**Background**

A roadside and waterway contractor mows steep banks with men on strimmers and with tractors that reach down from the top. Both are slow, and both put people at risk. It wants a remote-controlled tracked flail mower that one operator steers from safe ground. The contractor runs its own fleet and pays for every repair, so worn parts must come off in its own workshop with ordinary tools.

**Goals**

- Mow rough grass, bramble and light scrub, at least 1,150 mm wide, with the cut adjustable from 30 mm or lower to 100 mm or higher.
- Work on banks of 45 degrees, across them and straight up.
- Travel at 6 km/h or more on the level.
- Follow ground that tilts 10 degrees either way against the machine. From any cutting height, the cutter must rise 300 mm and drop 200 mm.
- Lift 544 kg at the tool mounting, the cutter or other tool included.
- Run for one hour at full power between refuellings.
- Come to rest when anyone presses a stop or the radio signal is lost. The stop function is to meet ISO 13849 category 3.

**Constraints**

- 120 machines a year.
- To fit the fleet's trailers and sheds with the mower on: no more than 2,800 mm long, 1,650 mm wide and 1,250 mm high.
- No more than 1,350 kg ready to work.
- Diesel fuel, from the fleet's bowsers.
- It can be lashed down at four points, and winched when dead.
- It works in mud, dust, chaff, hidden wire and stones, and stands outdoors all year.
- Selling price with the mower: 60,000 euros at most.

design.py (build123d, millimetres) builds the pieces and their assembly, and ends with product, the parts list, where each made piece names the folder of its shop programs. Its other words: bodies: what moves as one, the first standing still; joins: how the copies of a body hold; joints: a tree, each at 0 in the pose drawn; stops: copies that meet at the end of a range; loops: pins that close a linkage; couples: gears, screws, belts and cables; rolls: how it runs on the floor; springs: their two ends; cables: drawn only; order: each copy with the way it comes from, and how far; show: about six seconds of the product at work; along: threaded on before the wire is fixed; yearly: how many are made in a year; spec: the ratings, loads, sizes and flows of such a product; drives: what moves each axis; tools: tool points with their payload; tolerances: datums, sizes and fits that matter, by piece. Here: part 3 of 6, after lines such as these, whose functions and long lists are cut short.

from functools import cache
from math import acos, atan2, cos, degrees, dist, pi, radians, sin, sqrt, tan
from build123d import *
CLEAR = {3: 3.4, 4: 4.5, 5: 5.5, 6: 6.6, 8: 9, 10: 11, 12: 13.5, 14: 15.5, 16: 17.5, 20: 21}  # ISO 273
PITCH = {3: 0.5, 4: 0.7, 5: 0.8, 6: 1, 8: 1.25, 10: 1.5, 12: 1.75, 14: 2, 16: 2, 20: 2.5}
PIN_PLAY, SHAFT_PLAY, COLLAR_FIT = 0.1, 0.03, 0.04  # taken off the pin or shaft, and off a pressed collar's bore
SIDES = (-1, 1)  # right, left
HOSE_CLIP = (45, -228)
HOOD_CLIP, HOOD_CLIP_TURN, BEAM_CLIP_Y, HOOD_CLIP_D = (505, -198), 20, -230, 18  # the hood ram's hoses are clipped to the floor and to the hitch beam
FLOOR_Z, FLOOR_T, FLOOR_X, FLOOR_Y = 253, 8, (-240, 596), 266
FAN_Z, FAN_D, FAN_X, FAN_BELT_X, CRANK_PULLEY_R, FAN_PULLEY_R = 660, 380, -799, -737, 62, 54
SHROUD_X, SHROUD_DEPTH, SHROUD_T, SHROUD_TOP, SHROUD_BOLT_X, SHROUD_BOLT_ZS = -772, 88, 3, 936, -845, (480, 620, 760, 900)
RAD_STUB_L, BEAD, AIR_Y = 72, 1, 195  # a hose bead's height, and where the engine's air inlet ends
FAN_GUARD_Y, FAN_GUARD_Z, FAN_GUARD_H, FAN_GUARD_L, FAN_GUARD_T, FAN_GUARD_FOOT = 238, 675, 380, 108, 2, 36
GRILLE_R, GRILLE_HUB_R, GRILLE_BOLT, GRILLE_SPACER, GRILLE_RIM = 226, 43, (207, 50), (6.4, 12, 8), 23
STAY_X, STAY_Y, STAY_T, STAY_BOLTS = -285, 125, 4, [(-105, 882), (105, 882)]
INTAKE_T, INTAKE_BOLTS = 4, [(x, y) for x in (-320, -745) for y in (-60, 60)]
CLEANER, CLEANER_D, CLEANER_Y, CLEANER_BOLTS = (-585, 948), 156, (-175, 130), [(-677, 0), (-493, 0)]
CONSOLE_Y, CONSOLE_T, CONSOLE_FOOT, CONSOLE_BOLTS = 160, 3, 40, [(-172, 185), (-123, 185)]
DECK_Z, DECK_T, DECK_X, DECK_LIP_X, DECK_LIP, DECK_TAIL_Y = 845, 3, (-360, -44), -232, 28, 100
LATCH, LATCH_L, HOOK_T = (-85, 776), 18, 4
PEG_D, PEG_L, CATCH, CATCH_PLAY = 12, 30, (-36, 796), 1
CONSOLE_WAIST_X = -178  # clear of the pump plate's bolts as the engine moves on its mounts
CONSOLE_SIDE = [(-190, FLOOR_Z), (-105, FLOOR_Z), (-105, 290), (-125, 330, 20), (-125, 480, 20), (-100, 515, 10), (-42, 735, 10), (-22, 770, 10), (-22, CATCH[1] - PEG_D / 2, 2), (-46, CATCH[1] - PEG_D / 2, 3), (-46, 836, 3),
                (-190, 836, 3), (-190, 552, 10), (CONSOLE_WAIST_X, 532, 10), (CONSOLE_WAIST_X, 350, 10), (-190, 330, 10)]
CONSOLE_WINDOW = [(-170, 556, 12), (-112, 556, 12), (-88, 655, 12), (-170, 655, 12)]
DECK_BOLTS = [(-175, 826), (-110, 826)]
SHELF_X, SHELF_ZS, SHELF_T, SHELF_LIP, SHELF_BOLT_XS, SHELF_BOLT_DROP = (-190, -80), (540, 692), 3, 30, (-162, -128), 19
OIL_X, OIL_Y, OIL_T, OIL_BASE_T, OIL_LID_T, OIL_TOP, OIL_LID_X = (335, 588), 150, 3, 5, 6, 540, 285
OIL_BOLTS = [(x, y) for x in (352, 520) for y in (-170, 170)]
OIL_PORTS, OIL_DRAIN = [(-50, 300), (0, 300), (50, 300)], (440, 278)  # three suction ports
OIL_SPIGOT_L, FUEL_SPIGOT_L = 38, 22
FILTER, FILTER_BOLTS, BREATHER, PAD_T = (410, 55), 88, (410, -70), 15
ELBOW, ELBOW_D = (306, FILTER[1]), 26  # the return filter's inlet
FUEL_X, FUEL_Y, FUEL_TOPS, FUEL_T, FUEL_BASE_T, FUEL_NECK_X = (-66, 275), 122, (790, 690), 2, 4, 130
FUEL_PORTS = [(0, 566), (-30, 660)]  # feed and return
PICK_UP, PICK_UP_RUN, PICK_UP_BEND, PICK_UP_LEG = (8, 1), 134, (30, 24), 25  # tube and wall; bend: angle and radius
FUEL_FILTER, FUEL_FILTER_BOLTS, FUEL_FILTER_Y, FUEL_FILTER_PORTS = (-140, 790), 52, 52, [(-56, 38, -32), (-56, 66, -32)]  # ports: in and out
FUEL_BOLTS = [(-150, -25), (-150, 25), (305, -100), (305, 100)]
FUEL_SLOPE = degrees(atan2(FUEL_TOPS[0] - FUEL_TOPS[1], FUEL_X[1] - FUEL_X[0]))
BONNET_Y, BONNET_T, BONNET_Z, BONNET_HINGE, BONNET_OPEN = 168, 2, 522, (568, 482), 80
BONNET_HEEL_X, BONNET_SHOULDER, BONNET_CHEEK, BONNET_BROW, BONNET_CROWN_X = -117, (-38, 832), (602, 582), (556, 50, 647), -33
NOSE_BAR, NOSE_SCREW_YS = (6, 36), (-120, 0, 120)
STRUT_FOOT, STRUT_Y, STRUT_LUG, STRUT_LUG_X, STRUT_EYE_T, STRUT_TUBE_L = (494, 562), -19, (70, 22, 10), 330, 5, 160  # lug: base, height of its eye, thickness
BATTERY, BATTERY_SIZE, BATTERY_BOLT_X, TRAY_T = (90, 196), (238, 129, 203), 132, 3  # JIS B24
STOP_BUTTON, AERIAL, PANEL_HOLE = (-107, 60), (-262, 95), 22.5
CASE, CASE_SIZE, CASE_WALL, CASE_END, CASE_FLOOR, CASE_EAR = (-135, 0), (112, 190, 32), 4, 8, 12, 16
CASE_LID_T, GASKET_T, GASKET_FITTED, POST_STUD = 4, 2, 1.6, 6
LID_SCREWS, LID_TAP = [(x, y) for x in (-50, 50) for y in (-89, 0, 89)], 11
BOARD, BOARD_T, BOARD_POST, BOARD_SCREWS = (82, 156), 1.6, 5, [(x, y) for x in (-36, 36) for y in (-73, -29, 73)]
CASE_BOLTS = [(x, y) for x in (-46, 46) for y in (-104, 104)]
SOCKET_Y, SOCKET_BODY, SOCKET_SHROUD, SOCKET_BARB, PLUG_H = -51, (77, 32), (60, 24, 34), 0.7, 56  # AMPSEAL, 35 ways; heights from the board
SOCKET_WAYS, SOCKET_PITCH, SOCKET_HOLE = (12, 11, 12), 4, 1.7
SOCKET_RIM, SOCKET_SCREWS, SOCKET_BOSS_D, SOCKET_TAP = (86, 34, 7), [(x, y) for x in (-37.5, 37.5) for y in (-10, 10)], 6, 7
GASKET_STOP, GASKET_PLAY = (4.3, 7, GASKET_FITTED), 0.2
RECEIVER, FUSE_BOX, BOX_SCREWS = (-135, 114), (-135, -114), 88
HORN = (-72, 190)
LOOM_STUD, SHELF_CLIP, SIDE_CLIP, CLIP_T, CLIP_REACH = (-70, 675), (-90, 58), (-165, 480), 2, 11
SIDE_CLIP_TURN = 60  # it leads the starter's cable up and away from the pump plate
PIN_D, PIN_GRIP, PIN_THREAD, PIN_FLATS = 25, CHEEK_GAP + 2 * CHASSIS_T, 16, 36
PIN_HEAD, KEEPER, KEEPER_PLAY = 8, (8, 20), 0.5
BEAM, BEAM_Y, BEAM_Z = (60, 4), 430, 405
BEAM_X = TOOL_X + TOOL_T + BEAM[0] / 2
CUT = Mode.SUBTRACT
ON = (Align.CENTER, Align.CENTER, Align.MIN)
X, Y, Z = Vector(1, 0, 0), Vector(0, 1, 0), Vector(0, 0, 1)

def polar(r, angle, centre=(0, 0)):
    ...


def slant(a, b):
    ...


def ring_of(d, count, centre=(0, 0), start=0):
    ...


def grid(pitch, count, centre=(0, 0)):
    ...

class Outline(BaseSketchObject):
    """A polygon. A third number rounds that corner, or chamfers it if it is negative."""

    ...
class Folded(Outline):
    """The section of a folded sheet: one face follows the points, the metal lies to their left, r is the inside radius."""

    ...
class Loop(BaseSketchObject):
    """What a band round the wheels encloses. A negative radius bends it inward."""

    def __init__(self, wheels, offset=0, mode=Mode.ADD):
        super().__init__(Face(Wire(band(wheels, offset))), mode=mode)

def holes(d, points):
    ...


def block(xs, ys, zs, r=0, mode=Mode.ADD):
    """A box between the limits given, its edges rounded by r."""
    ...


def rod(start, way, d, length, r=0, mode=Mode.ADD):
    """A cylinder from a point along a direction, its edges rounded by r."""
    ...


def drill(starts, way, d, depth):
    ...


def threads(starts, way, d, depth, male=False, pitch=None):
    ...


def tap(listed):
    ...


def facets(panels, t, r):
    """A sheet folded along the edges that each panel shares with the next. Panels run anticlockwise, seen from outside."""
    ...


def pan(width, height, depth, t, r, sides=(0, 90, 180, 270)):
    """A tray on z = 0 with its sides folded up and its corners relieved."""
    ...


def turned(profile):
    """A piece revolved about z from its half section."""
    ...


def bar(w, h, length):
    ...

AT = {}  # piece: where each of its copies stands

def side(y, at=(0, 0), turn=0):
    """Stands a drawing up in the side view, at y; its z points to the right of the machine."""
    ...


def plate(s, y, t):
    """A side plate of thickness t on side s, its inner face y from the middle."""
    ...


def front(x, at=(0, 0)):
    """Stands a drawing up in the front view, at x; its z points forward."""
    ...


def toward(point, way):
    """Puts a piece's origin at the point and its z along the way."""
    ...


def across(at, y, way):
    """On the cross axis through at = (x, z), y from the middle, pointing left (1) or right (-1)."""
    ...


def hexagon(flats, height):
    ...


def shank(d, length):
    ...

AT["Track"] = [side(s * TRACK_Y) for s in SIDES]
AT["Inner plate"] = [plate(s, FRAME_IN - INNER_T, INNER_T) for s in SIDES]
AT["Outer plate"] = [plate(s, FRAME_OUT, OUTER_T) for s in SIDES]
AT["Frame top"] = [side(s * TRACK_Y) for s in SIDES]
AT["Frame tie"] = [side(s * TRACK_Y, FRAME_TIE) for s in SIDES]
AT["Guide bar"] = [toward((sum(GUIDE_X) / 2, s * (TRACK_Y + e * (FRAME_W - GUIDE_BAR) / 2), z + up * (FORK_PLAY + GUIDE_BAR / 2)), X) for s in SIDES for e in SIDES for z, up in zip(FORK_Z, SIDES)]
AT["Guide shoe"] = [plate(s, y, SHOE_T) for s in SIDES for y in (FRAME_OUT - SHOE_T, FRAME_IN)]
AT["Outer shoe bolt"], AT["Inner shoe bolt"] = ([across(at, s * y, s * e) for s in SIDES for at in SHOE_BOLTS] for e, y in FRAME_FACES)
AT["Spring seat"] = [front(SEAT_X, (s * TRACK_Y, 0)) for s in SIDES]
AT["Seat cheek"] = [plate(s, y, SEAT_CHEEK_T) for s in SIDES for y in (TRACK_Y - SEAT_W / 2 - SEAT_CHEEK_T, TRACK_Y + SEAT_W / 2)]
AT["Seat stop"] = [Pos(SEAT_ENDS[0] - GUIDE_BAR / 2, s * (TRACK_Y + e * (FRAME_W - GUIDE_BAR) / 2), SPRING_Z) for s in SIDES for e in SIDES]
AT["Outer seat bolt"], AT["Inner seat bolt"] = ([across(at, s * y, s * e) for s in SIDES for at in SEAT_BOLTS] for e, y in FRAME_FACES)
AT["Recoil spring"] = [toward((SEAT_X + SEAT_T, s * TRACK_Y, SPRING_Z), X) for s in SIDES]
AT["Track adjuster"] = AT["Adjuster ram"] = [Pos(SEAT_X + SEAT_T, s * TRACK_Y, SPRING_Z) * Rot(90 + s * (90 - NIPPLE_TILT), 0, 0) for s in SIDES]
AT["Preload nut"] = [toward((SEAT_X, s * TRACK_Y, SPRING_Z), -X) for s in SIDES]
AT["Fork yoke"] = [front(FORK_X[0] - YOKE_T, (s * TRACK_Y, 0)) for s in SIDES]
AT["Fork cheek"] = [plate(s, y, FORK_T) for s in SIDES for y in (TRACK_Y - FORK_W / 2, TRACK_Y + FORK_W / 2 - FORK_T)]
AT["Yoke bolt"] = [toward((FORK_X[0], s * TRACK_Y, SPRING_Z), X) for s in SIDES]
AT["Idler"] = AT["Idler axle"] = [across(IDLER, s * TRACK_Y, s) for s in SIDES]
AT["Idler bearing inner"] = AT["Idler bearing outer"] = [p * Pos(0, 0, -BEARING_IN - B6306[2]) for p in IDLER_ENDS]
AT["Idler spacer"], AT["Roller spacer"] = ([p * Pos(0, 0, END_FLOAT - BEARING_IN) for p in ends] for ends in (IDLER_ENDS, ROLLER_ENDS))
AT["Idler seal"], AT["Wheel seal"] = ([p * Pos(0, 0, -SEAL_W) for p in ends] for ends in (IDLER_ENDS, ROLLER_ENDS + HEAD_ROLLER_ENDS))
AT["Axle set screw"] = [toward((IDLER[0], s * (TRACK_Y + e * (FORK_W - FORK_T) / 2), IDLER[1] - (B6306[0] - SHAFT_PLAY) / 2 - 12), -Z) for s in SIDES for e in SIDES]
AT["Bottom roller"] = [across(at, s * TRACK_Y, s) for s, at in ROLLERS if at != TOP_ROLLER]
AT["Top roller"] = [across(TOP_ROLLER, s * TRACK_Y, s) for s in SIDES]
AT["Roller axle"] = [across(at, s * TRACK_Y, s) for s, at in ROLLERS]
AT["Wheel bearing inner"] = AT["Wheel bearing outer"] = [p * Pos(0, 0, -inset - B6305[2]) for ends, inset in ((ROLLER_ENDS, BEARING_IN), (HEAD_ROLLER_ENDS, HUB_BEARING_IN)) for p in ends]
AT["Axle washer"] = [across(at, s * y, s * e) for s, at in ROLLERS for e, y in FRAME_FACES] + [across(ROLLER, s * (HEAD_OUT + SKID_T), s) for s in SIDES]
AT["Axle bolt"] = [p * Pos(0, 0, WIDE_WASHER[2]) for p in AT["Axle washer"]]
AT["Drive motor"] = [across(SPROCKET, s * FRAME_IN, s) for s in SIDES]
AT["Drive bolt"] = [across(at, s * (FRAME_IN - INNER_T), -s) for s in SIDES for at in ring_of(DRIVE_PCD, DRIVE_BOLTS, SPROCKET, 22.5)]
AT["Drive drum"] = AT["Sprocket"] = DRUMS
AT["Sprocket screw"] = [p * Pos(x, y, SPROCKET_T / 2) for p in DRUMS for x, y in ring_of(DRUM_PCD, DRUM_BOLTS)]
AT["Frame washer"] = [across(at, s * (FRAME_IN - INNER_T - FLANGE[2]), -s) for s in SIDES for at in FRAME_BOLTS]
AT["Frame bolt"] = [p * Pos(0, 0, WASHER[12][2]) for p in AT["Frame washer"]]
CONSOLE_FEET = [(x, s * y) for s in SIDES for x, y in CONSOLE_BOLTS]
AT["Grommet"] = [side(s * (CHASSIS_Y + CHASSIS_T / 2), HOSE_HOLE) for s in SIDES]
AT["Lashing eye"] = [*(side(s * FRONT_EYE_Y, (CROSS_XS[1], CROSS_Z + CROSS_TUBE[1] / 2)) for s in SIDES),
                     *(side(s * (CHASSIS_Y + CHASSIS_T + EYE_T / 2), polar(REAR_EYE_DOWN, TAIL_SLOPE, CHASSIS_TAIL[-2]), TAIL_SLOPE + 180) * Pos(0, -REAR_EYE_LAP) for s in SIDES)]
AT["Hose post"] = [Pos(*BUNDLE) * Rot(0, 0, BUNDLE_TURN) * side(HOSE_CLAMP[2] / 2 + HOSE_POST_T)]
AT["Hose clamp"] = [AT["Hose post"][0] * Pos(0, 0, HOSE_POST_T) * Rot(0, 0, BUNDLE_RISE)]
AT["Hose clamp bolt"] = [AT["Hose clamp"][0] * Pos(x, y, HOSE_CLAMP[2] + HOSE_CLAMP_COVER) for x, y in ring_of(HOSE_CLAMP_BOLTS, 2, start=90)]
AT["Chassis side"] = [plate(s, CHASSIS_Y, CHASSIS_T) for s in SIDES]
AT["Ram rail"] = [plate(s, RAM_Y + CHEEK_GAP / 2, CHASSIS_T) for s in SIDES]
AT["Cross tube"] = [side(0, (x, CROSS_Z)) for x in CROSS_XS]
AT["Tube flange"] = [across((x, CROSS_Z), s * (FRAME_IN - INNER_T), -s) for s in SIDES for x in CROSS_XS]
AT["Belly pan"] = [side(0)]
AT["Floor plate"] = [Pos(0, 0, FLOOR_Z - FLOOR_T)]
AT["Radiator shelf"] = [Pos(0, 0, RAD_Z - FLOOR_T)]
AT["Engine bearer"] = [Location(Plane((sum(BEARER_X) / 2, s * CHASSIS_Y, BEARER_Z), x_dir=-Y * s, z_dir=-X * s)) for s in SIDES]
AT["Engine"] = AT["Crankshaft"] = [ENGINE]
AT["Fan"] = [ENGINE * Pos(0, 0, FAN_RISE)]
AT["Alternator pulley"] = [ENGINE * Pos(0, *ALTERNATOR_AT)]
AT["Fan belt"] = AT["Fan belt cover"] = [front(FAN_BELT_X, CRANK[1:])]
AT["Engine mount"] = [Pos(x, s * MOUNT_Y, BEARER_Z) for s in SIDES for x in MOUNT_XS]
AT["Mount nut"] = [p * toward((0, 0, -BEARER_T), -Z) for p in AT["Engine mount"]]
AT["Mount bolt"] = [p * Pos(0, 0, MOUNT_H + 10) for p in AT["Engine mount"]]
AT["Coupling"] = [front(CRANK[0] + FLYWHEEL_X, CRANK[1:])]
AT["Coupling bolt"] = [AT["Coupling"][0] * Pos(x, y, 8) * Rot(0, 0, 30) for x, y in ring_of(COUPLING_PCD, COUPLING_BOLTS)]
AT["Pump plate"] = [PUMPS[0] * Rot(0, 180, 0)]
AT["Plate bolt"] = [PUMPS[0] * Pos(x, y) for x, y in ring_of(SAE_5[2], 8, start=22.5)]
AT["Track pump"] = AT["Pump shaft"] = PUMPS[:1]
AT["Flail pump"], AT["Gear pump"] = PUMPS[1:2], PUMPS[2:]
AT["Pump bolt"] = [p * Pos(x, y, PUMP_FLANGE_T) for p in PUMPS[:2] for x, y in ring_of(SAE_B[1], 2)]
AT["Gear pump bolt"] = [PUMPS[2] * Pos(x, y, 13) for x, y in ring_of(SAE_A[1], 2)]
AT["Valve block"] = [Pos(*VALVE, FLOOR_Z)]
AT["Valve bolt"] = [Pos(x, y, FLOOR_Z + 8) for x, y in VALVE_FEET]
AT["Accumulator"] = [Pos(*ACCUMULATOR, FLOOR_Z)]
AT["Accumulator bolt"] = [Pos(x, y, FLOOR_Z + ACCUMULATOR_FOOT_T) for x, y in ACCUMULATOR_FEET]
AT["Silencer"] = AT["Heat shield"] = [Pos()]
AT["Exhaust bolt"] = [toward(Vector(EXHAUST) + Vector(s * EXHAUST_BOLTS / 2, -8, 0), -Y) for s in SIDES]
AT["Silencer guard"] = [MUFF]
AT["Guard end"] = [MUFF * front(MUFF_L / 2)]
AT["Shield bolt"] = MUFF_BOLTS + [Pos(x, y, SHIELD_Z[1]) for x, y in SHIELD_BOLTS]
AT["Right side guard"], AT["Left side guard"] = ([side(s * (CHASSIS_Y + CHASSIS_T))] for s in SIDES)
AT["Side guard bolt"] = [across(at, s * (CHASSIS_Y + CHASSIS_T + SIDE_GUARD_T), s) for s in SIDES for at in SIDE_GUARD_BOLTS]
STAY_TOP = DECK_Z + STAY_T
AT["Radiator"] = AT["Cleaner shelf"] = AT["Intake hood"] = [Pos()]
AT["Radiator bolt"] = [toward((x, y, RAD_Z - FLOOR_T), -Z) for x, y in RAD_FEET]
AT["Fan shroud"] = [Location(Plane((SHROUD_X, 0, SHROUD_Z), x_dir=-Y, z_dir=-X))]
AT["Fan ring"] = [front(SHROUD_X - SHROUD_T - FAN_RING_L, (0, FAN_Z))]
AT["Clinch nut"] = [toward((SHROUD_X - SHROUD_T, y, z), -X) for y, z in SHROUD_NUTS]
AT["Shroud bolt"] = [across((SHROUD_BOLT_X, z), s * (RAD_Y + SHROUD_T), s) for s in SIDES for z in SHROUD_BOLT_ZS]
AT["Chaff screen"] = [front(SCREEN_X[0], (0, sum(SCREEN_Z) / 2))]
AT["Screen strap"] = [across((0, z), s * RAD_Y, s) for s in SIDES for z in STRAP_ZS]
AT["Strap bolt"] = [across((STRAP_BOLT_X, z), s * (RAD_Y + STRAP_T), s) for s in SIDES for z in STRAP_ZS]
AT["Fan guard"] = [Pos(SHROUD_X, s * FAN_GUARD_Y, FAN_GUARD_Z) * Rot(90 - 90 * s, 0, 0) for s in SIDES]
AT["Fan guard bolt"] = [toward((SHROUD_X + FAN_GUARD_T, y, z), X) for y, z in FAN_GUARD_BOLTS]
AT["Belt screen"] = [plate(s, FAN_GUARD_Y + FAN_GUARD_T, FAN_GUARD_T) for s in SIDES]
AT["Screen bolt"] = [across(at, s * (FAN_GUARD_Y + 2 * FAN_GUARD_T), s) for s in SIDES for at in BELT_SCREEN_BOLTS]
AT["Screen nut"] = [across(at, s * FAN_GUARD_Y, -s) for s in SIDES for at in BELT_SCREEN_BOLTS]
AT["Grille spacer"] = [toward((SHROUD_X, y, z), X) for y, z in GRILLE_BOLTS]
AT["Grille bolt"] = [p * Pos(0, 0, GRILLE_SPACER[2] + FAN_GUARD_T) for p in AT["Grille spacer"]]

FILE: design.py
AT["Fan grille"] = [front(SHROUD_X + GRILLE_SPACER[2] + FAN_GUARD_T / 2, (0, FAN_Z)) * Rot(0, 90 - 90 * s, 0) for s in SIDES]
AT["Stay bolt"] = [toward((SHROUD_X + STAY_T, y, z), X) for y, z in STAY_BOLTS]
AT["Intake bolt"] = [Pos(x, y, STAY_TOP + INTAKE_T) for x, y in INTAKE_BOLTS] + [Pos(x, y, STAY_TOP + 6) for x, y in CLEANER_BOLTS]
AT["Intake nut"] = [toward((x, y, DECK_Z - DECK_T * (x > DECK_X[0])), -Z) for x, y in INTAKE_BOLTS + CLEANER_BOLTS]
AT["Air cleaner"] = [Pos(CLEANER[0], 0, CLEANER[1])]
AT["Cleaner clip"] = [AT["Air cleaner"][0] * Rot(0, -10, 0) * toward((s * (CLEANER_D / 2 + 3), CLEANER_Y[0] + 61, 0), X * s) for s in SIDES]

# ================================================================ Console, tanks and bonnet

SHELF_BOLTS = [(x, z - SHELF_BOLT_DROP) for z in SHELF_ZS for x in SHELF_BOLT_XS]
DECK_Y = CONSOLE_Y + CONSOLE_T + DECK_T
BOXES = [(x + s * BOX_SCREWS / 2, y) for x, y in (RECEIVER, FUSE_BOX) for s in SIDES]
CASE_FEET = [(CASE[0] + x, CASE[1] + y) for x, y in CASE_BOLTS]


def console_side():
    with BuildPart() as piece:
        with BuildSketch(Plane.YZ):
            Folded([(DECK_Z, 0), (FLOOR_Z, 0), (FLOOR_Z, CONSOLE_FOOT)][::-1], CONSOLE_T, 4)
        extrude(amount=300, both=True)
        with BuildSketch():
            Outline(CONSOLE_SIDE)
            Outline(CONSOLE_WINDOW, mode=CUT)
            holes(CLEAR[6], SHELF_BOLTS)
            holes(CLEAR[6], DECK_BOLTS)
            holes(6, [LOOM_STUD])
        extrude(amount=CONSOLE_FOOT, mode=Mode.INTERSECT)
        drill([(x, FLOOR_Z, y - CONSOLE_Y) for x, y in CONSOLE_BOLTS], Y, CLEAR[8], CONSOLE_T)
    return piece.part


def make_right_console_side():
    with BuildPart() as piece:
        add(console_side())
        drill([(*LATCH, 0)], Z, PANEL_HOLE, CONSOLE_T)
        drill([(*SIDE_CLIP, 0)], Z, CLEAR[6], CONSOLE_T)
    return piece.part


def make_left_console_side():
    with BuildPart() as piece:
        add(mirror(console_side(), Plane.XY, mode=Mode.PRIVATE))
        drill([(*at, 0) for at in ring_of(FUEL_FILTER_BOLTS, 2, FUEL_FILTER)], -Z, CLEAR[6], CONSOLE_T)
    return piece.part


def make_console_shelf():
    """Both shelves have all the holes: for the controller above, and for the fuel tank, receiver and fuse box below."""
    with BuildPart() as shelf:
        with BuildSketch(Plane.YZ.offset(SHELF_X[0])):
            Folded([(CONSOLE_Y, -SHELF_LIP), (CONSOLE_Y, 0), (-CONSOLE_Y, 0), (-CONSOLE_Y, -SHELF_LIP)], SHELF_T, 4)
        extrude(amount=SHELF_X[1] - SHELF_X[0])
        for s in SIDES:
            block((SHELF_X[0], CONSOLE_WAIST_X), (s * (CONSOLE_Y - 12), s * CONSOLE_Y), (-SHELF_LIP, 0), mode=CUT)
        drill([(x, -CONSOLE_Y, -SHELF_BOLT_DROP) for x in SHELF_BOLT_XS], Y, CLEAR[6], 2 * CONSOLE_Y)
        drill([(x, y, 0) for x, y in [*FUEL_BOLTS[:2], SHELF_CLIP]], -Z, CLEAR[6], SHELF_T)
        drill([(x, y, 0) for x, y in BOXES + CASE_FEET], -Z, CLEAR[5], SHELF_T)
    return shelf.part


def make_deck():
    x0, x1 = DECK_X
    with BuildPart() as deck:
        with BuildSketch(Plane.YZ.offset(DECK_LIP_X)):
            Folded([(DECK_Y, DECK_Z - DECK_LIP), (DECK_Y, DECK_Z), (-DECK_Y, DECK_Z), (-DECK_Y, DECK_Z - DECK_LIP)], DECK_T, 4)
        extrude(amount=x1 - DECK_LIP_X)
        with BuildSketch(Plane.XY.offset(DECK_Z - DECK_T)):
            Outline([(DECK_LIP_X, DECK_Y - 12), (x0, DECK_TAIL_Y, 10), (x0, -DECK_TAIL_Y, 10), (DECK_LIP_X, 12 - DECK_Y)])
        extrude(amount=DECK_T)
        drill([(x, -DECK_Y, z) for x, z in DECK_BOLTS], Y, CLEAR[6], 2 * DECK_Y)
        drill([(*STOP_BUTTON, DECK_Z)], -Z, PANEL_HOLE, DECK_T)
        drill([(x, y, DECK_Z) for x, y in [*INTAKE_BOLTS[:2], AERIAL]], -Z, CLEAR[6], DECK_T)
    return deck.part


OIL_WALL_Z = (FLOOR_Z + OIL_BASE_T, OIL_TOP - OIL_LID_T)
PORT_D = 22


def make_oil_tank_base():
    with BuildPart() as base:
        with BuildSketch():
            with Locations((sum(OIL_X) / 2, 0)):
                RectangleRounded(OIL_X[1] - OIL_X[0] + 12, 2 * OIL_Y + 68, 10)
            holes(CLEAR[8], OIL_BOLTS)
        extrude(amount=OIL_BASE_T)
    return base.part


def make_oil_tank_wall():
    x0, x1 = OIL_X
    with BuildPart() as wall:
        with BuildSketch():
            Folded([(x0 + OIL_T, -OIL_Y), (x1, -OIL_Y), (x1, OIL_Y), (x0 + OIL_T, OIL_Y)], OIL_T, 4)
        extrude(amount=OIL_WALL_Z[1] - OIL_WALL_Z[0])
        drill([(OIL_DRAIN[0], OIL_Y, OIL_DRAIN[1] - OIL_WALL_Z[0])], -Y, PORT_D + 0.3, OIL_T)
    return wall.part


def make_oil_tank_back():
    with BuildPart() as back:
        with BuildSketch():
            with Locations((0, sum(OIL_WALL_Z) / 2)):
                Rectangle(2 * OIL_Y, OIL_WALL_Z[1] - OIL_WALL_Z[0])
            holes(PORT_D + 0.3, OIL_PORTS)
        extrude(amount=OIL_T)
    return back.part


def make_oil_tank_lid():
    with BuildPart() as lid:
        with BuildSketch():
            with Locations(((OIL_LID_X + OIL_X[1] + 2) / 2, 0)):
                RectangleRounded(OIL_X[1] + 2 - OIL_LID_X, 2 * OIL_Y + 8, 8)
            holes(62, [FILTER])
            holes(ELBOW_D + 4, [ELBOW])
            holes(24, [BREATHER])
            holes(6, FUEL_BOLTS[2:])
        extrude(amount=OIL_LID_T)
    return lid.part


def make_oil_tank_pad():
    """Welded all round on the lid, which closes the filter's bolt holes from below."""
    with BuildPart() as pad:
        with BuildSketch():
            with Locations((FILTER[0], 10)):
                RectangleRounded(80, 210, 20)
            holes(62, [FILTER])
            holes(8, ring_of(FILTER_BOLTS, 2, FILTER, 90))
            holes(20, [BREATHER])
        extrude(amount=PAD_T)
    return pad.part


def make_drain_boss():
    """ISO 9974 port, M14 x 1.5."""
    return turned([(7, -OIL_T), (PORT_D / 2, -OIL_T, -0.5), (PORT_D / 2, 0), (14, 0), (14, 12, -1), (7, 12)])

PLUG_THREAD = threads([(0, 0, 0)], -Z, 14, 12, male=True, pitch=1.5)


def make_drain_plug():
    with BuildPart() as plug:
        add(hexagon(19, 8))
        add(shank(14, 12))
    return plug.part


def hose_tail(d, start, end, bead):
    """The corners of a spigot's outside: a seat for the clamp, then a bead with a square back and a lead-in."""
    r, crest = d / 2, end - 7 * bead
    return [(r, start), (r, crest), (r + bead, crest), (r + bead, crest + 2 * bead), (r - bead / 2, end)]


def make_oil_spigot():
    """For a 3/4 inch suction hose."""
    return turned([(7, -6, -0.5), (PORT_D / 2, -6, -0.5), (PORT_D / 2, 0), (15, 0), (15, 8, -1), *hose_tail(19, 8, OIL_SPIGOT_L, BEAD), (7, OIL_SPIGOT_L)])


def make_fuel_spigot():
    """For an 8 mm fuel hose."""
    return turned([(2.5, -4), (5, -4, -0.5), (5, 0), (8, 0), (8, 5, -0.5), *hose_tail(8, 5, FUEL_SPIGOT_L, 0.6), (2.5, FUEL_SPIGOT_L)])


def make_fuel_pick_up():
    """From the feed spigot to the middle of the floor, which stays under fuel on a bank that falls any way."""
    (d, wall), (angle, r) = PICK_UP, PICK_UP_BEND
    with BuildPart() as tube:
        with BuildLine(Plane.XZ) as path:
            Line((0, 0), (PICK_UP_RUN, 0))
            JernArc((PICK_UP_RUN, 0), (1, 0), r, -angle)
            Line(end := polar(r, 90 - angle, (PICK_UP_RUN, -r)), polar(PICK_UP_LEG, -angle, end))
        with BuildSketch(Plane.YZ):
            Circle(d / 2)
            Circle(d / 2 - wall, mode=CUT)
        sweep(path=path.line)
    return tube.part


def make_fuel_filter():
    """Drawn from between its bolts: head with feed pump and cock, element, and water bowl with drain."""
    with BuildPart() as unit:
        block((-36, 36), (0, 6), (-12, 12), 2)
        block((-14, 14), (2, 30), (-44, 8), 2)
        rod((0, FUEL_FILTER_Y, -50), Z, 80, 36, 4)
        rod((0, FUEL_FILTER_Y, -18), Z, 32, 36, 4)  # pump
        rod((0, FUEL_FILTER_Y, -150), Z, 72, 104, 10)
        rod((0, FUEL_FILTER_Y, -165), Z, 14, 20, 2)
        for port in FUEL_FILTER_PORTS:
            rod(port, X, 12, 30)
        x, y, z = FUEL_FILTER_PORTS[0]
        block((x + 6, x + 12), (y - 14, y + 6), (z, z + 16), 2)  # cock
        drill([(x, 0, 0) for x, _ in ring_of(FUEL_FILTER_BOLTS, 2)], Y, CLEAR[6], 6)
    return unit.part


def make_return_filter():
    with BuildPart() as head:
        rod((0, 0, -150), Z, 60, 150, 4)
        with BuildSketch():
            Loop([((0, -FILTER_BOLTS / 2), 11), ((0, 0), 38), ((0, FILTER_BOLTS / 2), 11), ((0, 0), 38)])
            holes(CLEAR[8], ring_of(FILTER_BOLTS, 2, start=90))
        extrude(amount=8)
        rod((0, 0, 4), Z, 62, 52, 6)
        rod((0, 0, 32), -X, ELBOW_D, FILTER[0] - ELBOW[0])
        rod((ELBOW[0] - FILTER[0], 0, 48), -Z, ELBOW_D + 1, 68 + PAD_T, 4)
    return head.part


BREATHER_THREAD = threads([(0, 0, 0)], -Z, 20, 14, male=True, pitch=1.5)


def make_breather():
    return turned([(0, -120), (2.5, -120), (2.5, -14), (10, -14, -0.6), (10, 0), (15, 0), (15, 14), (24, 14), (24, 42, 6), (0, 42)])


FUEL_FLOOR = OIL_TOP + FUEL_BASE_T
FUEL_WRAP = [(FUEL_X[1], FUEL_FLOOR), (FUEL_X[1], FUEL_TOPS[1]), (FUEL_X[0], FUEL_TOPS[0]), (FUEL_X[0], FUEL_FLOOR)]
FUEL_NECK = Pos(FUEL_NECK_X, 0, FUEL_TOPS[0] - (FUEL_NECK_X - FUEL_X[0]) * tan(radians(FUEL_SLOPE))) * Rot(0, FUEL_SLOPE, 0)
NECK_D, NECK_H, NECK_RELIEF = 48, 32, 12


def make_fuel_tank_base():
    (x0, x1), half = (FUEL_X[0] - 6, FUEL_BOLTS[2][0] + 16), FUEL_Y + 6
    tongue = [(FUEL_BOLTS[0][0] - 18, 45, 10), (x0, 45, 10), (x0, half, 6), (x1, half, 10)]
    with BuildPart() as base:
        with BuildSketch():
            Outline(tongue + [(x, -y, r) for x, y, r in tongue[::-1]])
            holes(CLEAR[6], FUEL_BOLTS)
            with Locations((x1, ELBOW[1])):
                SlotCenterToCenter(2 * (x1 - ELBOW[0]), ELBOW_D + 6, mode=CUT)
        extrude(amount=FUEL_BASE_T)
    return base.part


def make_fuel_tank_wrap():
    with BuildPart() as wrap:
        with BuildSketch(Plane.XZ):
            Folded(FUEL_WRAP, FUEL_T, 3)
        extrude(amount=FUEL_Y - FUEL_T, both=True)
        drill([FUEL_NECK.position], -FUEL_NECK.z_axis.direction, NECK_D - 3.7, FUEL_T)
        drill([(FUEL_X[0], *port) for port in FUEL_PORTS], X, 10.3, FUEL_T)
    return wrap.part


def make_fuel_tank_side():
    with BuildPart() as piece:
        with BuildSketch():
            Outline([(x, z, 0 if z == FUEL_FLOOR else 3 + FUEL_T) for x, z in FUEL_WRAP])
        extrude(amount=FUEL_T)
    return piece.part


def make_filler_neck():
    """M48 x 2 for the cap."""
    r = NECK_D / 2
    return turned([(18, -5), (r - 2, -5, -0.5), (r - 2, 0), (r, 0), (r, NECK_RELIEF), (r - 1.6, NECK_RELIEF), (r - 1.6, NECK_RELIEF + 4), (r, NECK_RELIEF + 4, -1.4), (r, NECK_H, -1.4), (18, NECK_H, -0.5)])


CAP_THREAD = threads([(0, 0, 0)], -Z, NECK_D, 14, pitch=2)


def make_fuel_cap():
    with BuildPart() as cap:
        add(turned([(NECK_D / 2, -14), (31, -14), (31, 7, 3), (0, 7), (0, 0), (NECK_D / 2, 0)]))
        drill([(x, y, -14) for x, y in ring_of(68, 10)], Z, 12, 22)
    return cap.part


def bonnet_crown():
    """The rear corner of the bonnet's top: its two creases meet in one point, so that the chamfer between them is flat."""
    shoulder, cheek, brow = Vector(BONNET_SHOULDER[0], BONNET_Y, BONNET_SHOULDER[1]), Vector(BONNET_CHEEK[0], BONNET_Y, BONNET_CHEEK[1]), Vector(BONNET_BROW)
    normal = (cheek - shoulder).cross(brow - shoulder)
    return BONNET_CROWN_X, shoulder.Y - (normal.X * (BONNET_CROWN_X - shoulder.X) + normal.Z * (DECK_Z - shoulder.Z)) / normal.Y, DECK_Z


def make_bonnet():
    """One blank, folded into two sides, two chamfers and the top."""
    x, z = BONNET_HINGE
    tab = [(x - 18, BONNET_Z), (x - 18, z - 8), (x - 8, z - 18), (x + 8, z - 18), (x + 18, z - 8), (x + 18, BONNET_Z - 12), (BONNET_CHEEK[0], BONNET_Z)]
    flank = [(u, BONNET_Y, v) for u, v in [BONNET_SHOULDER, (BONNET_HEEL_X, BONNET_Z), *tab, BONNET_CHEEK]]
    bevel = [flank[0], flank[-1], BONNET_BROW, bonnet_crown()]
    right = lambda panel: [(a, -b, c) for a, b, c in panel]
    top = [*bevel[2:], *right(bevel[2:])[::-1]]
    with BuildPart() as bonnet:
        add(facets([flank[::-1], bevel[::-1], top, right(bevel), right(flank)], BONNET_T, 3))
        drill([(x, -BONNET_Y, z)], Y, 14.3, 2 * BONNET_Y)
    return bonnet.part


NOSE_X = BONNET_CHEEK[0] - BONNET_T
NOSE_SCREW_Z = BONNET_Z + NOSE_BAR[1] / 2


def make_nose_bar():
    with BuildPart() as piece:
        with BuildSketch():
            Rectangle(2 * (BONNET_Y - BONNET_T), NOSE_BAR[1])
            holes(6, [(y, 0) for y in NOSE_SCREW_YS])
        extrude(amount=NOSE_BAR[0])
    return piece.part


def make_nose_panel():
    x, low, knee, half = BONNET_CHEEK[0], BONNET_Z + 5, BONNET_CHEEK[1] - 3, BONNET_Y - BONNET_T - 1
    brow = (BONNET_BROW[0] + 3, BONNET_BROW[1] - 1, BONNET_BROW[2] - 4)
    with BuildPart() as panel:
        add(facets([[(x, -half, low), (x, half, low), (x, half, knee), (x, -half, knee)], [(x, -half, knee), (x, half, knee), brow, (brow[0], -brow[1], brow[2])]], BONNET_T, 3))
        drill([(NOSE_X, y, NOSE_SCREW_Z) for y in NOSE_SCREW_YS], X, CLEAR[6], BONNET_T)
    return panel.part


def peg(d, length):
    with BuildPart() as piece:
        Cylinder(d / 2, length, align=ON)
    return piece.part


def make_catch_peg():
    return peg(PEG_D, PEG_L)


BONNET_SLOPE = slant((BONNET_CROWN_X, DECK_Z), BONNET_BROW[::2])
STRUT_SEAT = polar(BONNET_T, BONNET_SLOPE - 90, (STRUT_LUG_X, DECK_Z + (STRUT_LUG_X - BONNET_CROWN_X) * tan(radians(BONNET_SLOPE))))
STRUT_HEAD = polar(STRUT_LUG[1], BONNET_SLOPE - 90, STRUT_SEAT)
STRUT_SHUT = dist(STRUT_FOOT, STRUT_HEAD)
STRUT_OPEN = dist(STRUT_FOOT, polar(dist(BONNET_HINGE, STRUT_HEAD), slant(BONNET_HINGE, STRUT_HEAD) - BONNET_OPEN, BONNET_HINGE))
STRUT_SCREW_THREAD = threads([(0, 0, -STRUT_EYE_T - 1)], -Z, 6, 11, male=True)


def make_strut_lug():
    base, height, t = STRUT_LUG
    with BuildPart() as lug:
        with BuildSketch():
            Outline([(-base / 2, -height), (base / 2, -height), (base / 2, 4 - height), (0, 16, 11), (-base / 2, 4 - height)])
            holes(6, [(0, 0)])
        extrude(amount=-t)
    return lug.part


def strut_eye(way):
    rod((0, 0, -STRUT_EYE_T / 2), Z, 15, STRUT_EYE_T)
    block((0, way * 24), (-5, 5), (-STRUT_EYE_T / 2, STRUT_EYE_T / 2))
    drill([(0, 0, -STRUT_EYE_T)], Z, 8.2, 2 * STRUT_EYE_T)


def make_gas_strut_tube():
    """Drawn from its eye, back along -x. Fully out, it stops the open bonnet; shut, it lies past centre and holds the bonnet down."""
    with BuildPart() as tube:
        strut_eye(-1)
        rod((-22, 0, 0), -X, 18, STRUT_TUBE_L - 22, 3)
        rod((12 - STRUT_TUBE_L, 0, 0), X, 15, STRUT_TUBE_L - 38, mode=CUT)
        rod((-STRUT_TUBE_L, 0, 0), X, 8.1, 12, mode=CUT)
    return tube.part


def make_gas_strut_rod():
    piston = STRUT_OPEN - STRUT_TUBE_L + 12
    with BuildPart() as piece:
        strut_eye(1)
        rod((22, 0, 0), X, 8, piston - 22)
        rod((piston, 0, 0), X, 14.9, 8)
    return piece.part


def make_strut_screw():
    with BuildPart() as screw:
        add(turned([(0, 5.5), (6.5, 5.5, -0.5), (6.5, 0), (3.99, 0), (3.99, -STRUT_EYE_T - 1), (3, -STRUT_EYE_T - 1), (3, -STRUT_EYE_T - 12, -0.6), (0, -STRUT_EYE_T - 12)]))
        with BuildSketch(Plane.XY.offset(5.5)):
            RegularPolygon(2, 6, major_radius=False)
        extrude(amount=-3.3, mode=CUT)
    return screw.part


HINGE_BOSS_L = BONNET_Y - BONNET_T - 0.3 - OIL_Y


def make_hinge_boss():
    return turned([(11, 0, -0.5), (11, HINGE_BOSS_L, -0.5), (4, HINGE_BOSS_L), (4, 0)])


def make_hinge_bush():
    return turned([(4.25, 0), (7, 0, -0.3), (7, BONNET_T + 0.6), (11, BONNET_T + 0.6), (11, BONNET_T + 3.6, -0.5), (4.25, BONNET_T + 3.6)])


PANEL_THREAD = threads([(0, 0, 0)], Z, 22, 5, pitch=1.5)
LATCH_THREAD = threads([(0, 0, 0)], -Z, 22, LATCH_L, male=True, pitch=1.5)
HOOK_Z = -LATCH_L - 0.2 - HOOK_T
SPINDLE_TAP = threads([(0, 0, HOOK_Z + 0.2)], Z, 6, 12)


def make_panel_nut():
    with BuildPart() as nut:
        add(hexagon(28, 5))
        Hole(11)
    return nut.part


def make_latch_body():
    return turned([(6.05, -LATCH_L), (11, -LATCH_L, -0.6), (11, 0), (14, 0), (14, 4, -1.5), (8.1, 4), (8.1, 0), (6.05, 0)])


def make_latch_spindle():
    """Slotted for a key outside, with an 8 mm square inside."""
    with BuildPart() as spindle:
        add(turned([(0, HOOK_Z + HOOK_T), (6, HOOK_Z + HOOK_T), (6, 0.1), (8, 0.1), (8, 4, -0.5), (0, 4)]))
        block((-4, 4), (-4, 4), (HOOK_Z + 0.2, HOOK_Z + HOOK_T))
        block((-9, 9), (-1, 1), (2, 5), mode=CUT)
        tap(SPINDLE_TAP)
    return spindle.part


def make_latch_hook():
    """Drawn toward the bonnet's peg. It closes beyond the peg, whose pull then passes through the spindle and cannot turn it."""
    face = dist(LATCH, CATCH) + PEG_D / 2 + CATCH_PLAY
    with BuildPart() as hook:
        with BuildSketch():
            Outline([(-11, -11, 9), (38, -19, 20), (face + 10, -19, 10), (face + 10, 12, 3), (face + 3, 12, 2), (face, 6, 4), (face, -8, 3), (30, -8, 8), (8, 11, 10), (-11, 11, 9)])
            Rectangle(8.3, 8.3, mode=CUT)
        extrude(amount=HOOK_T)
    return hook.part


AT["Right console side"], AT["Left console side"] = ([side(s * CONSOLE_Y)] for s in SIDES)
AT["Console bolt"] = [Pos(x, y, FLOOR_Z + CONSOLE_T) for x, y in CONSOLE_FEET]
AT["Console shelf"] = [Pos(0, 0, z) for z in SHELF_ZS]
AT["Shelf bolt"] = [across(at, s * (CONSOLE_Y + CONSOLE_T), s) for s in SIDES for at in SHELF_BOLTS]
AT["Shelf nut"] = [across(at, s * (CONSOLE_Y - SHELF_T), -s) for s in SIDES for at in SHELF_BOLTS]
AT["Deck nut"] = [across(at, s * CONSOLE_Y, -s) for s in SIDES for at in DECK_BOLTS]
AT["Deck"] = AT["Bonnet"] = AT["Nose panel"] = AT["Fuel tank wrap"] = [Pos()]
AT["Deck bolt"] = [across(at, s * DECK_Y, s) for s in SIDES for at in DECK_BOLTS]
AT["Oil tank base"], AT["Oil tank wall"], AT["Oil tank lid"] = ([Pos(0, 0, z)] for z in (FLOOR_Z, *OIL_WALL_Z))
AT["Oil tank back"] = [front(OIL_X[0])]
AT["Oil spigot"] = [toward((OIL_X[0], *port), -X) for port in OIL_PORTS]
AT["Drain boss"], AT["Drain plug"] = ([across(OIL_DRAIN, y, 1)] for y in (OIL_Y, OIL_Y + 12))
AT["Oil tank pad"] = [Pos(0, 0, OIL_TOP)]
AT["Tank bolt"] = [Pos(x, y, OIL_WALL_Z[0]) for x, y in OIL_BOLTS]
AT["Return filter"], AT["Breather"] = [Pos(*FILTER, OIL_TOP + PAD_T)], [Pos(*BREATHER, OIL_TOP + PAD_T)]
AT["Filter bolt"] = [Pos(x, y, OIL_TOP + PAD_T + 8) for x, y in ring_of(FILTER_BOLTS, 2, FILTER, 90)]
AT["Fuel tank base"] = [Pos(0, 0, OIL_TOP)]
AT["Fuel tank side"] = [plate(s, FUEL_Y - FUEL_T, FUEL_T) for s in SIDES]
AT["Filler neck"], AT["Fuel cap"] = [FUEL_NECK], [FUEL_NECK * Pos(0, 0, NECK_H)]
AT["Fuel spigot"] = [toward((FUEL_X[0], *port), -X) for port in FUEL_PORTS]
AT["Fuel pick-up"] = [Pos(FUEL_X[0] + 4, *FUEL_PORTS[0])]
AT["Fuel filter"] = [Pos(FUEL_FILTER[0], CONSOLE_Y + CONSOLE_T, FUEL_FILTER[1])]
AT["Fuel filter bolt"], AT["Fuel filter nut"] = ([across(at, y, way) for at in ring_of(FUEL_FILTER_BOLTS, 2, FUEL_FILTER)] for y, way in ((CONSOLE_Y + CONSOLE_T + 6, 1), (CONSOLE_Y, -1)))
AT["Fuel tank bolt"] = [Pos(x, y, FUEL_FLOOR) for x, y in FUEL_BOLTS]
AT["Fuel tank nut"] = [toward((x, y, SHELF_ZS[0] - SHELF_T), -Z) for x, y in FUEL_BOLTS[:2]]
AT["Nose bar"] = [front(NOSE_X - NOSE_BAR[0], (0, NOSE_SCREW_Z))]
AT["Nose screw"] = [toward((BONNET_CHEEK[0], y, NOSE_SCREW_Z), X) for y in NOSE_SCREW_YS]
AT["Catch peg"] = [across(CATCH, s * (BONNET_Y - BONNET_T), -s) for s in SIDES]
AT["Strut lug"] = [side(STRUT_Y, STRUT_FOOT), side(STRUT_Y, STRUT_HEAD, BONNET_SLOPE + 180)]
AT["Strut screw"] = [p * Pos(0, 0, STRUT_EYE_T + 1) for p in AT["Strut lug"]]
AT["Gas strut rod"], AT["Gas strut tube"] = ([side(STRUT_Y - (STRUT_EYE_T + 1) / 2, at, slant(STRUT_FOOT, STRUT_HEAD))] for at in (STRUT_FOOT, STRUT_HEAD))
AT["Hinge boss"] = [across(BONNET_HINGE, s * OIL_Y, s) for s in SIDES]
AT["Hinge bush"] = [p * Pos(0, 0, HINGE_BOSS_L) for p in AT["Hinge boss"]]
AT["Hinge bolt"] = [p * Pos(0, 0, BONNET_T + 3.6) for p in AT["Hinge bush"]]
AT["Latch body"] = AT["Latch spindle"] = [side(-CONSOLE_Y - CONSOLE_T, LATCH, slant(LATCH, CATCH))]
AT["Latch hook"] = [AT["Latch body"][0] * Pos(0, 0, HOOK_Z)]
AT["Hook screw"] = [AT["Latch body"][0] * toward((0, 0, HOOK_Z), -Z)]

# ================================================================ Electrics

STOP_THREAD = threads([(0, 0, 0)], -Z, 22, 14, male=True, pitch=1.5)
AERIAL_THREAD = threads([(0, 0, 0)], -Z, 6, 12, male=True)
TERMINALS = [(s * 95, -38, BATTERY_SIZE[2]) for s in SIDES]  # plus, minus


def make_battery():
    length, width, height = BATTERY_SIZE
    with BuildPart() as battery:
        block((-length / 2, length / 2), (-width / 2, width / 2), (0, height), 5)
        for post in TERMINALS:
            rod(post, Z, 17, 20, 2)
    return battery.part


def battery_clamp_body():
    """A clamp under an insulating cap, with a housing at its side."""
    add(turned([(8.5, 1), (15, 1), (15, 26, 4), (0, 26), (0, 21), (8.5, 21)]))
    block((-13, 13), (10, 54), (9, 25), 3)


def make_battery_terminal():
    """The plus terminal; the housing holds the fuse of the controls' feed."""
    with BuildPart() as terminal:
        battery_clamp_body()
    return terminal.part


def make_battery_isolator():
    """The minus terminal, with the knob of its switch."""
    with BuildPart() as terminal:
        battery_clamp_body()
        rod((0, 36, 22), Z, 32, 14, 3)
        block((-4, 4), (20, 52), (34, 46), 2)
    return terminal.part


def make_clip(d):
    """A rubber-lined P-clip, drawn from its bolt hole."""
    start = (CLIP_REACH + d / 2, -6.5, CLIP_T + d / 2)
    with BuildPart() as clip:
        block((-7, start[0]), (-6.5, 6.5), (0, CLIP_T))
        rod(start, Y, d + 2 * CLIP_T - 0.4, 13)
        rod(start, Y, d, 13, mode=CUT)
        drill([(0, 0, 0)], Z, CLEAR[6], CLIP_T)
    return clip.part


def make_battery_tray():
    return pan(BATTERY_SIZE[0] + 2 * TRAY_T + 1, BATTERY_SIZE[1] + 2 * TRAY_T + 1, 24, TRAY_T, 3)


def make_battery_clamp():
    with BuildPart() as clamp:
        with BuildSketch():
            SlotOverall(2 * BATTERY_BOLT_X + 30, 30)
            holes(CLEAR[8], ring_of(2 * BATTERY_BOLT_X, 2))
        extrude(amount=6)
    return clamp.part


def make_stop_button():
    return turned([(0, -48), (9.5, -48), (9.5, -14), (11, -14), (11, 0), (15, 0), (15, 12, -1), (11, 12), (11, 34), (20, 34), (20, 50, 9), (0, 50)])


def make_aerial():
    return turned([(0, -12), (3, -12, -0.5), (3, 0), (12, 0), (12, 14, 3), (6, 20), (5, 78, 4), (0, 78)])


def sealed_box(height):
    with BuildPart() as box:
        block((-36, 36), (-42, 42), (0, height), 4)
        block((-BOX_SCREWS / 2 - 8, BOX_SCREWS / 2 + 8), (-12, 12), (0, 4))
        drill([(x, y, 0) for x, y in ring_of(BOX_SCREWS, 2)], Z, CLEAR[5], 4)
        for y in (-20, 20):
            block((-12, 12), (y - 9, y + 9), (height - 2, height + 10), 2)  # keyed sockets
    return box.part


def make_receiver():
    return sealed_box(42)


def make_fuse_box():
    return sealed_box(54)


def make_horn():
    with BuildPart() as horn:
        block((-12, 12), (-12, 36), (0, 3))
        block((-12, 12), (33, 36), (0, 70))
        rod((0, 35, 62), Y, 76, 26, 8)
        drill([(0, 0, 0)], Z, CLEAR[8], 3)
    return horn.part


def case_room():
    """The room inside the controller's walls, which swell round each lid screw."""
    x, y = CASE_SIZE[0] / 2 - CASE_WALL, CASE_SIZE[1] / 2 - CASE_END
    quarter = [(x - 8.5, 5, 4), (x, 13.5, 6), (x, y - 13.5, 6), (x - 13.5, y, 6)]
    half = [(a, -b, r) for a, b, r in quarter[::-1]] + quarter
    return half + [(-a, -b, r) for a, b, r in half]


def make_controller_case():
    length, width, height = CASE_SIZE
    with BuildPart() as case:
        with BuildSketch():
            RectangleRounded(length, width + 2 * CASE_EAR, 6)
            holes(CLEAR[5], CASE_BOLTS)
        extrude(amount=CASE_FLOOR)
        Box(length, width, height, align=ON)
        with BuildSketch(Plane.XY.offset(CASE_FLOOR)):
            Outline(case_room())
        extrude(amount=height, mode=CUT)
        drill([(x, y, height) for x, y in LID_SCREWS], -Z, 4, LID_TAP)
        drill([(x, y, height) for x, y in LID_SCREWS], -Z, 4 - PITCH[4], LID_TAP + 3 * PITCH[4])
        drill([(x, y, CASE_FLOOR) for x, y in BOARD_SCREWS], -Z, 3, POST_STUD + 1)
        drill([(x, y, CASE_FLOOR) for x, y in BOARD_SCREWS], -Z, 3 - PITCH[3], POST_STUD + 2.5)
    return case.part


def make_controller_gasket():
    with BuildPart() as gasket:
        with BuildSketch():
            RectangleRounded(*CASE_SIZE[:2], 2)
            Outline(case_room(), mode=CUT)
            holes(GASKET_STOP[1] + GASKET_PLAY, LID_SCREWS)
        extrude(amount=GASKET_T)
    return gasket.part


def make_controller_lid():
    with BuildPart() as lid:
        with BuildSketch():
            RectangleRounded(*CASE_SIZE[:2], 2)
            holes(CLEAR[4], LID_SCREWS)
            with Locations((0, SOCKET_Y)):
                RectangleRounded(SOCKET_SHROUD[0] + 2, SOCKET_SHROUD[1] + 2, 4, mode=CUT)
            holes(CLEAR[3], [(x, SOCKET_Y + y) for x, y in SOCKET_SCREWS])
        extrude(amount=CASE_LID_T)
    return lid.part


def make_socket_gasket():
    with BuildPart() as gasket:
        with BuildSketch():
            RectangleRounded(*SOCKET_RIM[:2], 4)
            RectangleRounded(SOCKET_SHROUD[0] + 2, SOCKET_SHROUD[1] + 2, 4, mode=CUT)
            holes(SOCKET_BOSS_D + GASKET_PLAY, SOCKET_SCREWS)
        extrude(amount=GASKET_T)
    return gasket.part


SOCKET_PINS = [at for row, ways in enumerate(SOCKET_WAYS) for at in grid((SOCKET_PITCH, 0), (ways, 1), (0, SOCKET_Y + SOCKET_PITCH * (1 - row)))]


def make_controller_board():
    with BuildPart() as board:
        with BuildSketch():
            RectangleRounded(*BOARD, 3)
            holes(3.2, BOARD_SCREWS)
            holes(SOCKET_HOLE, SOCKET_PINS)
        extrude(amount=BOARD_T)
    return board.part


POST_THREADS = threads([(0, 0, 0)], -Z, 3, POST_STUD, male=True) + threads([(0, 0, BOARD_POST)], -Z, 3, BOARD_POST - 0.5)


def make_board_post():
    with BuildPart() as post:
        add(hexagon(5.5, BOARD_POST))
        add(shank(3, POST_STUD))
        tap(POST_THREADS)
    return post.part


SOCKET_SEAT = CASE_SIZE[2] + GASKET_FITTED - CASE_FLOOR - BOARD_POST - BOARD_T  # the underside of the lid
SOCKET_FACE = SOCKET_SEAT - GASKET_FITTED
SOCKET_TAPS = threads([(x, y, SOCKET_SEAT) for x, y in SOCKET_SCREWS], -Z, 3, SOCKET_TAP)
PLUG_FOOT = SOCKET_SEAT + CASE_LID_T + 0.5
BARB_Z = PLUG_FOOT + 3

def make_controller_socket():  # its pins are left undrawn
    """Four screws draw its bosses up against the lid, which squeezes its gasket and takes the pull of plug and looms off the board."""
    length, width, height = SOCKET_SHROUD
    with BuildPart() as socket:
        for size, foot, top in ((SOCKET_BODY, 0, SOCKET_FACE), (SOCKET_RIM[:2], SOCKET_FACE - SOCKET_RIM[2], SOCKET_FACE), ((length, width), 0, height)):
            with BuildSketch(Plane.XY.offset(foot)):
                RectangleRounded(*size, 4)
            extrude(amount=top - foot)
        for at in SOCKET_SCREWS:
            rod((*at, SOCKET_FACE), Z, SOCKET_BOSS_D, GASKET_FITTED)
        tap(SOCKET_TAPS)
        block((3 - length / 2, length / 2 - 3), (3 - width / 2, width / 2 - 3), (SOCKET_SEAT, height), mode=CUT)
        with BuildSketch(Plane.YZ):
            Outline([(-width / 2, BARB_Z), (-width / 2, BARB_Z + 3), (-width / 2 - SOCKET_BARB, BARB_Z + 0.6), (-width / 2 - SOCKET_BARB, BARB_Z)])
        extrude(amount=3, both=True)
    return socket.part


def make_loom_plug():
    """Drawn as it sits on the socket; the arm in its side latches under the barb."""
    length, width, height = SOCKET_SHROUD
    wall, face = 1.6, -width / 2 - 0.1
    with BuildPart() as plug:
        with BuildSketch(Plane.XY.offset(PLUG_FOOT)):
            RectangleRounded(length + 0.2 + 2 * wall, width + 0.2 + 2 * wall, 4 + wall)
        extrude(amount=PLUG_H - PLUG_FOOT)
        with BuildSketch():
            RectangleRounded(length + 0.2, width + 0.2, 4)
        extrude(amount=height, mode=CUT)
        for x in (-7, 6):
            block((x, x + 1), (face, face - wall), (PLUG_FOOT, height), mode=CUT)
        block((-3.5, 3.5), (face, face - wall), (BARB_Z - 0.1, BARB_Z + 4), mode=CUT)
    return plug.part


CONTROLLER = Pos(*CASE, SHELF_ZS[1])
AT["Battery tray"], AT["Battery"] = [Pos(*BATTERY, FLOOR_Z)], [Pos(*BATTERY, FLOOR_Z + TRAY_T)]
AT["Battery clamp"] = [Pos(*BATTERY, FLOOR_Z + TRAY_T + BATTERY_SIZE[2])]
AT["Battery bolt"] = [AT["Battery clamp"][0] * Pos(s * BATTERY_BOLT_X, 0, 6) for s in SIDES]
AT["Stop button"], AT["Aerial"] = [Pos(*STOP_BUTTON, DECK_Z)], [Pos(*AERIAL, DECK_Z)]
AT["Panel nut"] = [across(LATCH, -CONSOLE_Y, 1), toward((*STOP_BUTTON, DECK_Z - DECK_T), -Z)]
AT["Receiver"], AT["Fuse box"] = [Pos(*RECEIVER, SHELF_ZS[0])], [Pos(*FUSE_BOX, SHELF_ZS[0])]
AT["Box screw"] = [Pos(x, y, SHELF_ZS[0] + 4) for x, y in BOXES]
AT["Case screw"] = [Pos(x, y, SHELF_ZS[1] + CASE_FLOOR) for x, y in CASE_FEET]
AT["Box nut"] = [toward((x, y, z - SHELF_T), -Z) for z, spots in zip(SHELF_ZS, (BOXES, CASE_FEET)) for x, y in spots]
AT["Aerial nut"] = [toward((*AERIAL, DECK_Z - DECK_T), -Z)]
AT["Battery terminal"], AT["Battery isolator"] = ([AT["Battery"][0] * Pos(*post)] for post in TERMINALS)
AT["Twin loom clip"], AT["Loom clip"] = ([across(LOOM_STUD, s * CONSOLE_Y, -s)] for s in SIDES)
AT["Loom stud"] = [across(LOOM_STUD, s * (CONSOLE_Y + CONSOLE_T), -s) for s in SIDES]
AT["Battery cable clip"] = [toward((*SHELF_CLIP, SHELF_ZS[0] - SHELF_T), -Z), side(-CONSOLE_Y - CONSOLE_T, SIDE_CLIP, SIDE_CLIP_TURN)]
AT["Hose clip"] = [Pos(*HOSE_CLIP, FLOOR_Z) * Rot(0, 0, -90)]
AT["Hood hose clip"] = [Pos(*HOOD_CLIP, FLOOR_Z) * Rot(0, 0, HOOD_CLIP_TURN - 90), Pos(BEAM_X, BEAM_CLIP_Y, BEAM_Z + BEAM[0] / 2) * Rot(0, 0, -90)]
AT["Clip bolt"] = [p * Pos(0, 0, CLIP_T) for p in AT["Battery cable clip"]]
AT["Hose clip bolt"] = [p * Pos(0, 0, CLIP_T) for p in AT["Hose clip"] + AT["Hood hose clip"]]
AT["Clip nut"] = [p * Pos(0, 0, CLIP_T) for p in AT["Twin loom clip"] + AT["Loom clip"]] + [p * toward((0, 0, -SHELF_T), -Z) for p in AT["Battery cable clip"]]
AT["Horn"], AT["Horn bolt"] = [Pos(*HORN, FLOOR_Z)], [Pos(*HORN, FLOOR_Z + 3)]
AT["Controller case"] = [CONTROLLER]
AT["Board post"] = [CONTROLLER * Pos(x, y, CASE_FLOOR) for x, y in BOARD_SCREWS]
AT["Controller board"] = [CONTROLLER * Pos(0, 0, CASE_FLOOR + BOARD_POST)]
AT["Board screw"] = [p * Pos(0, 0, BOARD_POST + BOARD_T) for p in AT["Board post"]]
AT["Controller gasket"] = [CONTROLLER * Pos(0, 0, CASE_SIZE[2])]
AT["Controller lid"] = [CONTROLLER * Pos(0, 0, CASE_SIZE[2] + GASKET_FITTED)]
AT["Lid screw"] = [AT["Controller lid"][0] * Pos(x, y, CASE_LID_T) for x, y in LID_SCREWS]
AT["Controller socket"] = AT["Loom plug"] = [AT["Controller board"][0] * Pos(0, SOCKET_Y, BOARD_T)]
AT["Gasket stop"] = [CONTROLLER * Pos(x, y, CASE_SIZE[2]) for x, y in LID_SCREWS]
AT["Socket gasket"] = [AT["Controller socket"][0] * Pos(0, 0, SOCKET_FACE)]
AT["Socket screw"] = [AT["Controller socket"][0] * Pos(x, y, SOCKET_SEAT + CASE_LID_T) for x, y in SOCKET_SCREWS]


# ================================================================ Lift and float


def pin_blank(d, grip, thread, flats):
    """What is turned of a pin, drawn from under its head; a nut draws its shoulder up."""
    core, end, r = thread / 2 - 0.8 * PITCH[thread], -grip - 1.5 * thread - 2, round(0.58 * flats)
    return turned([(0, PIN_HEAD), (r, PIN_HEAD, flats / 2 - 0.5 - r), (r, 0), ((d - PIN_PLAY) / 2, 0), ((d - PIN_PLAY) / 2, -grip, -0.8), (core, -grip), (core, -grip - 3), (thread / 2, -grip - 4.5), (thread / 2, end, -1.5), (0, end)])


def pin(d, grip, thread, flats):
    """Its head keeps the flats of the hexagon bar, for a spanner and a keeper."""
    with BuildPart() as piece:
        add(pin_blank(d, grip, thread, flats))
        with BuildSketch():
            RegularPolygon(flats / 2, 6, major_radius=False)
        extrude(amount=2 * grip, both=True, mode=Mode.INTERSECT)
    return piece.part


def make_pivot_pin():
    return pin(PIN_D, PIN_GRIP, PIN_THREAD, PIN_FLATS)


def make_pin_keeper():
    """Welded beside a flat of a pin's head, so that the bush turns on the pin and the pin stands still in its cheeks."""
    return bar(KEEPER[0], KEEPER[0], KEEPER[1])
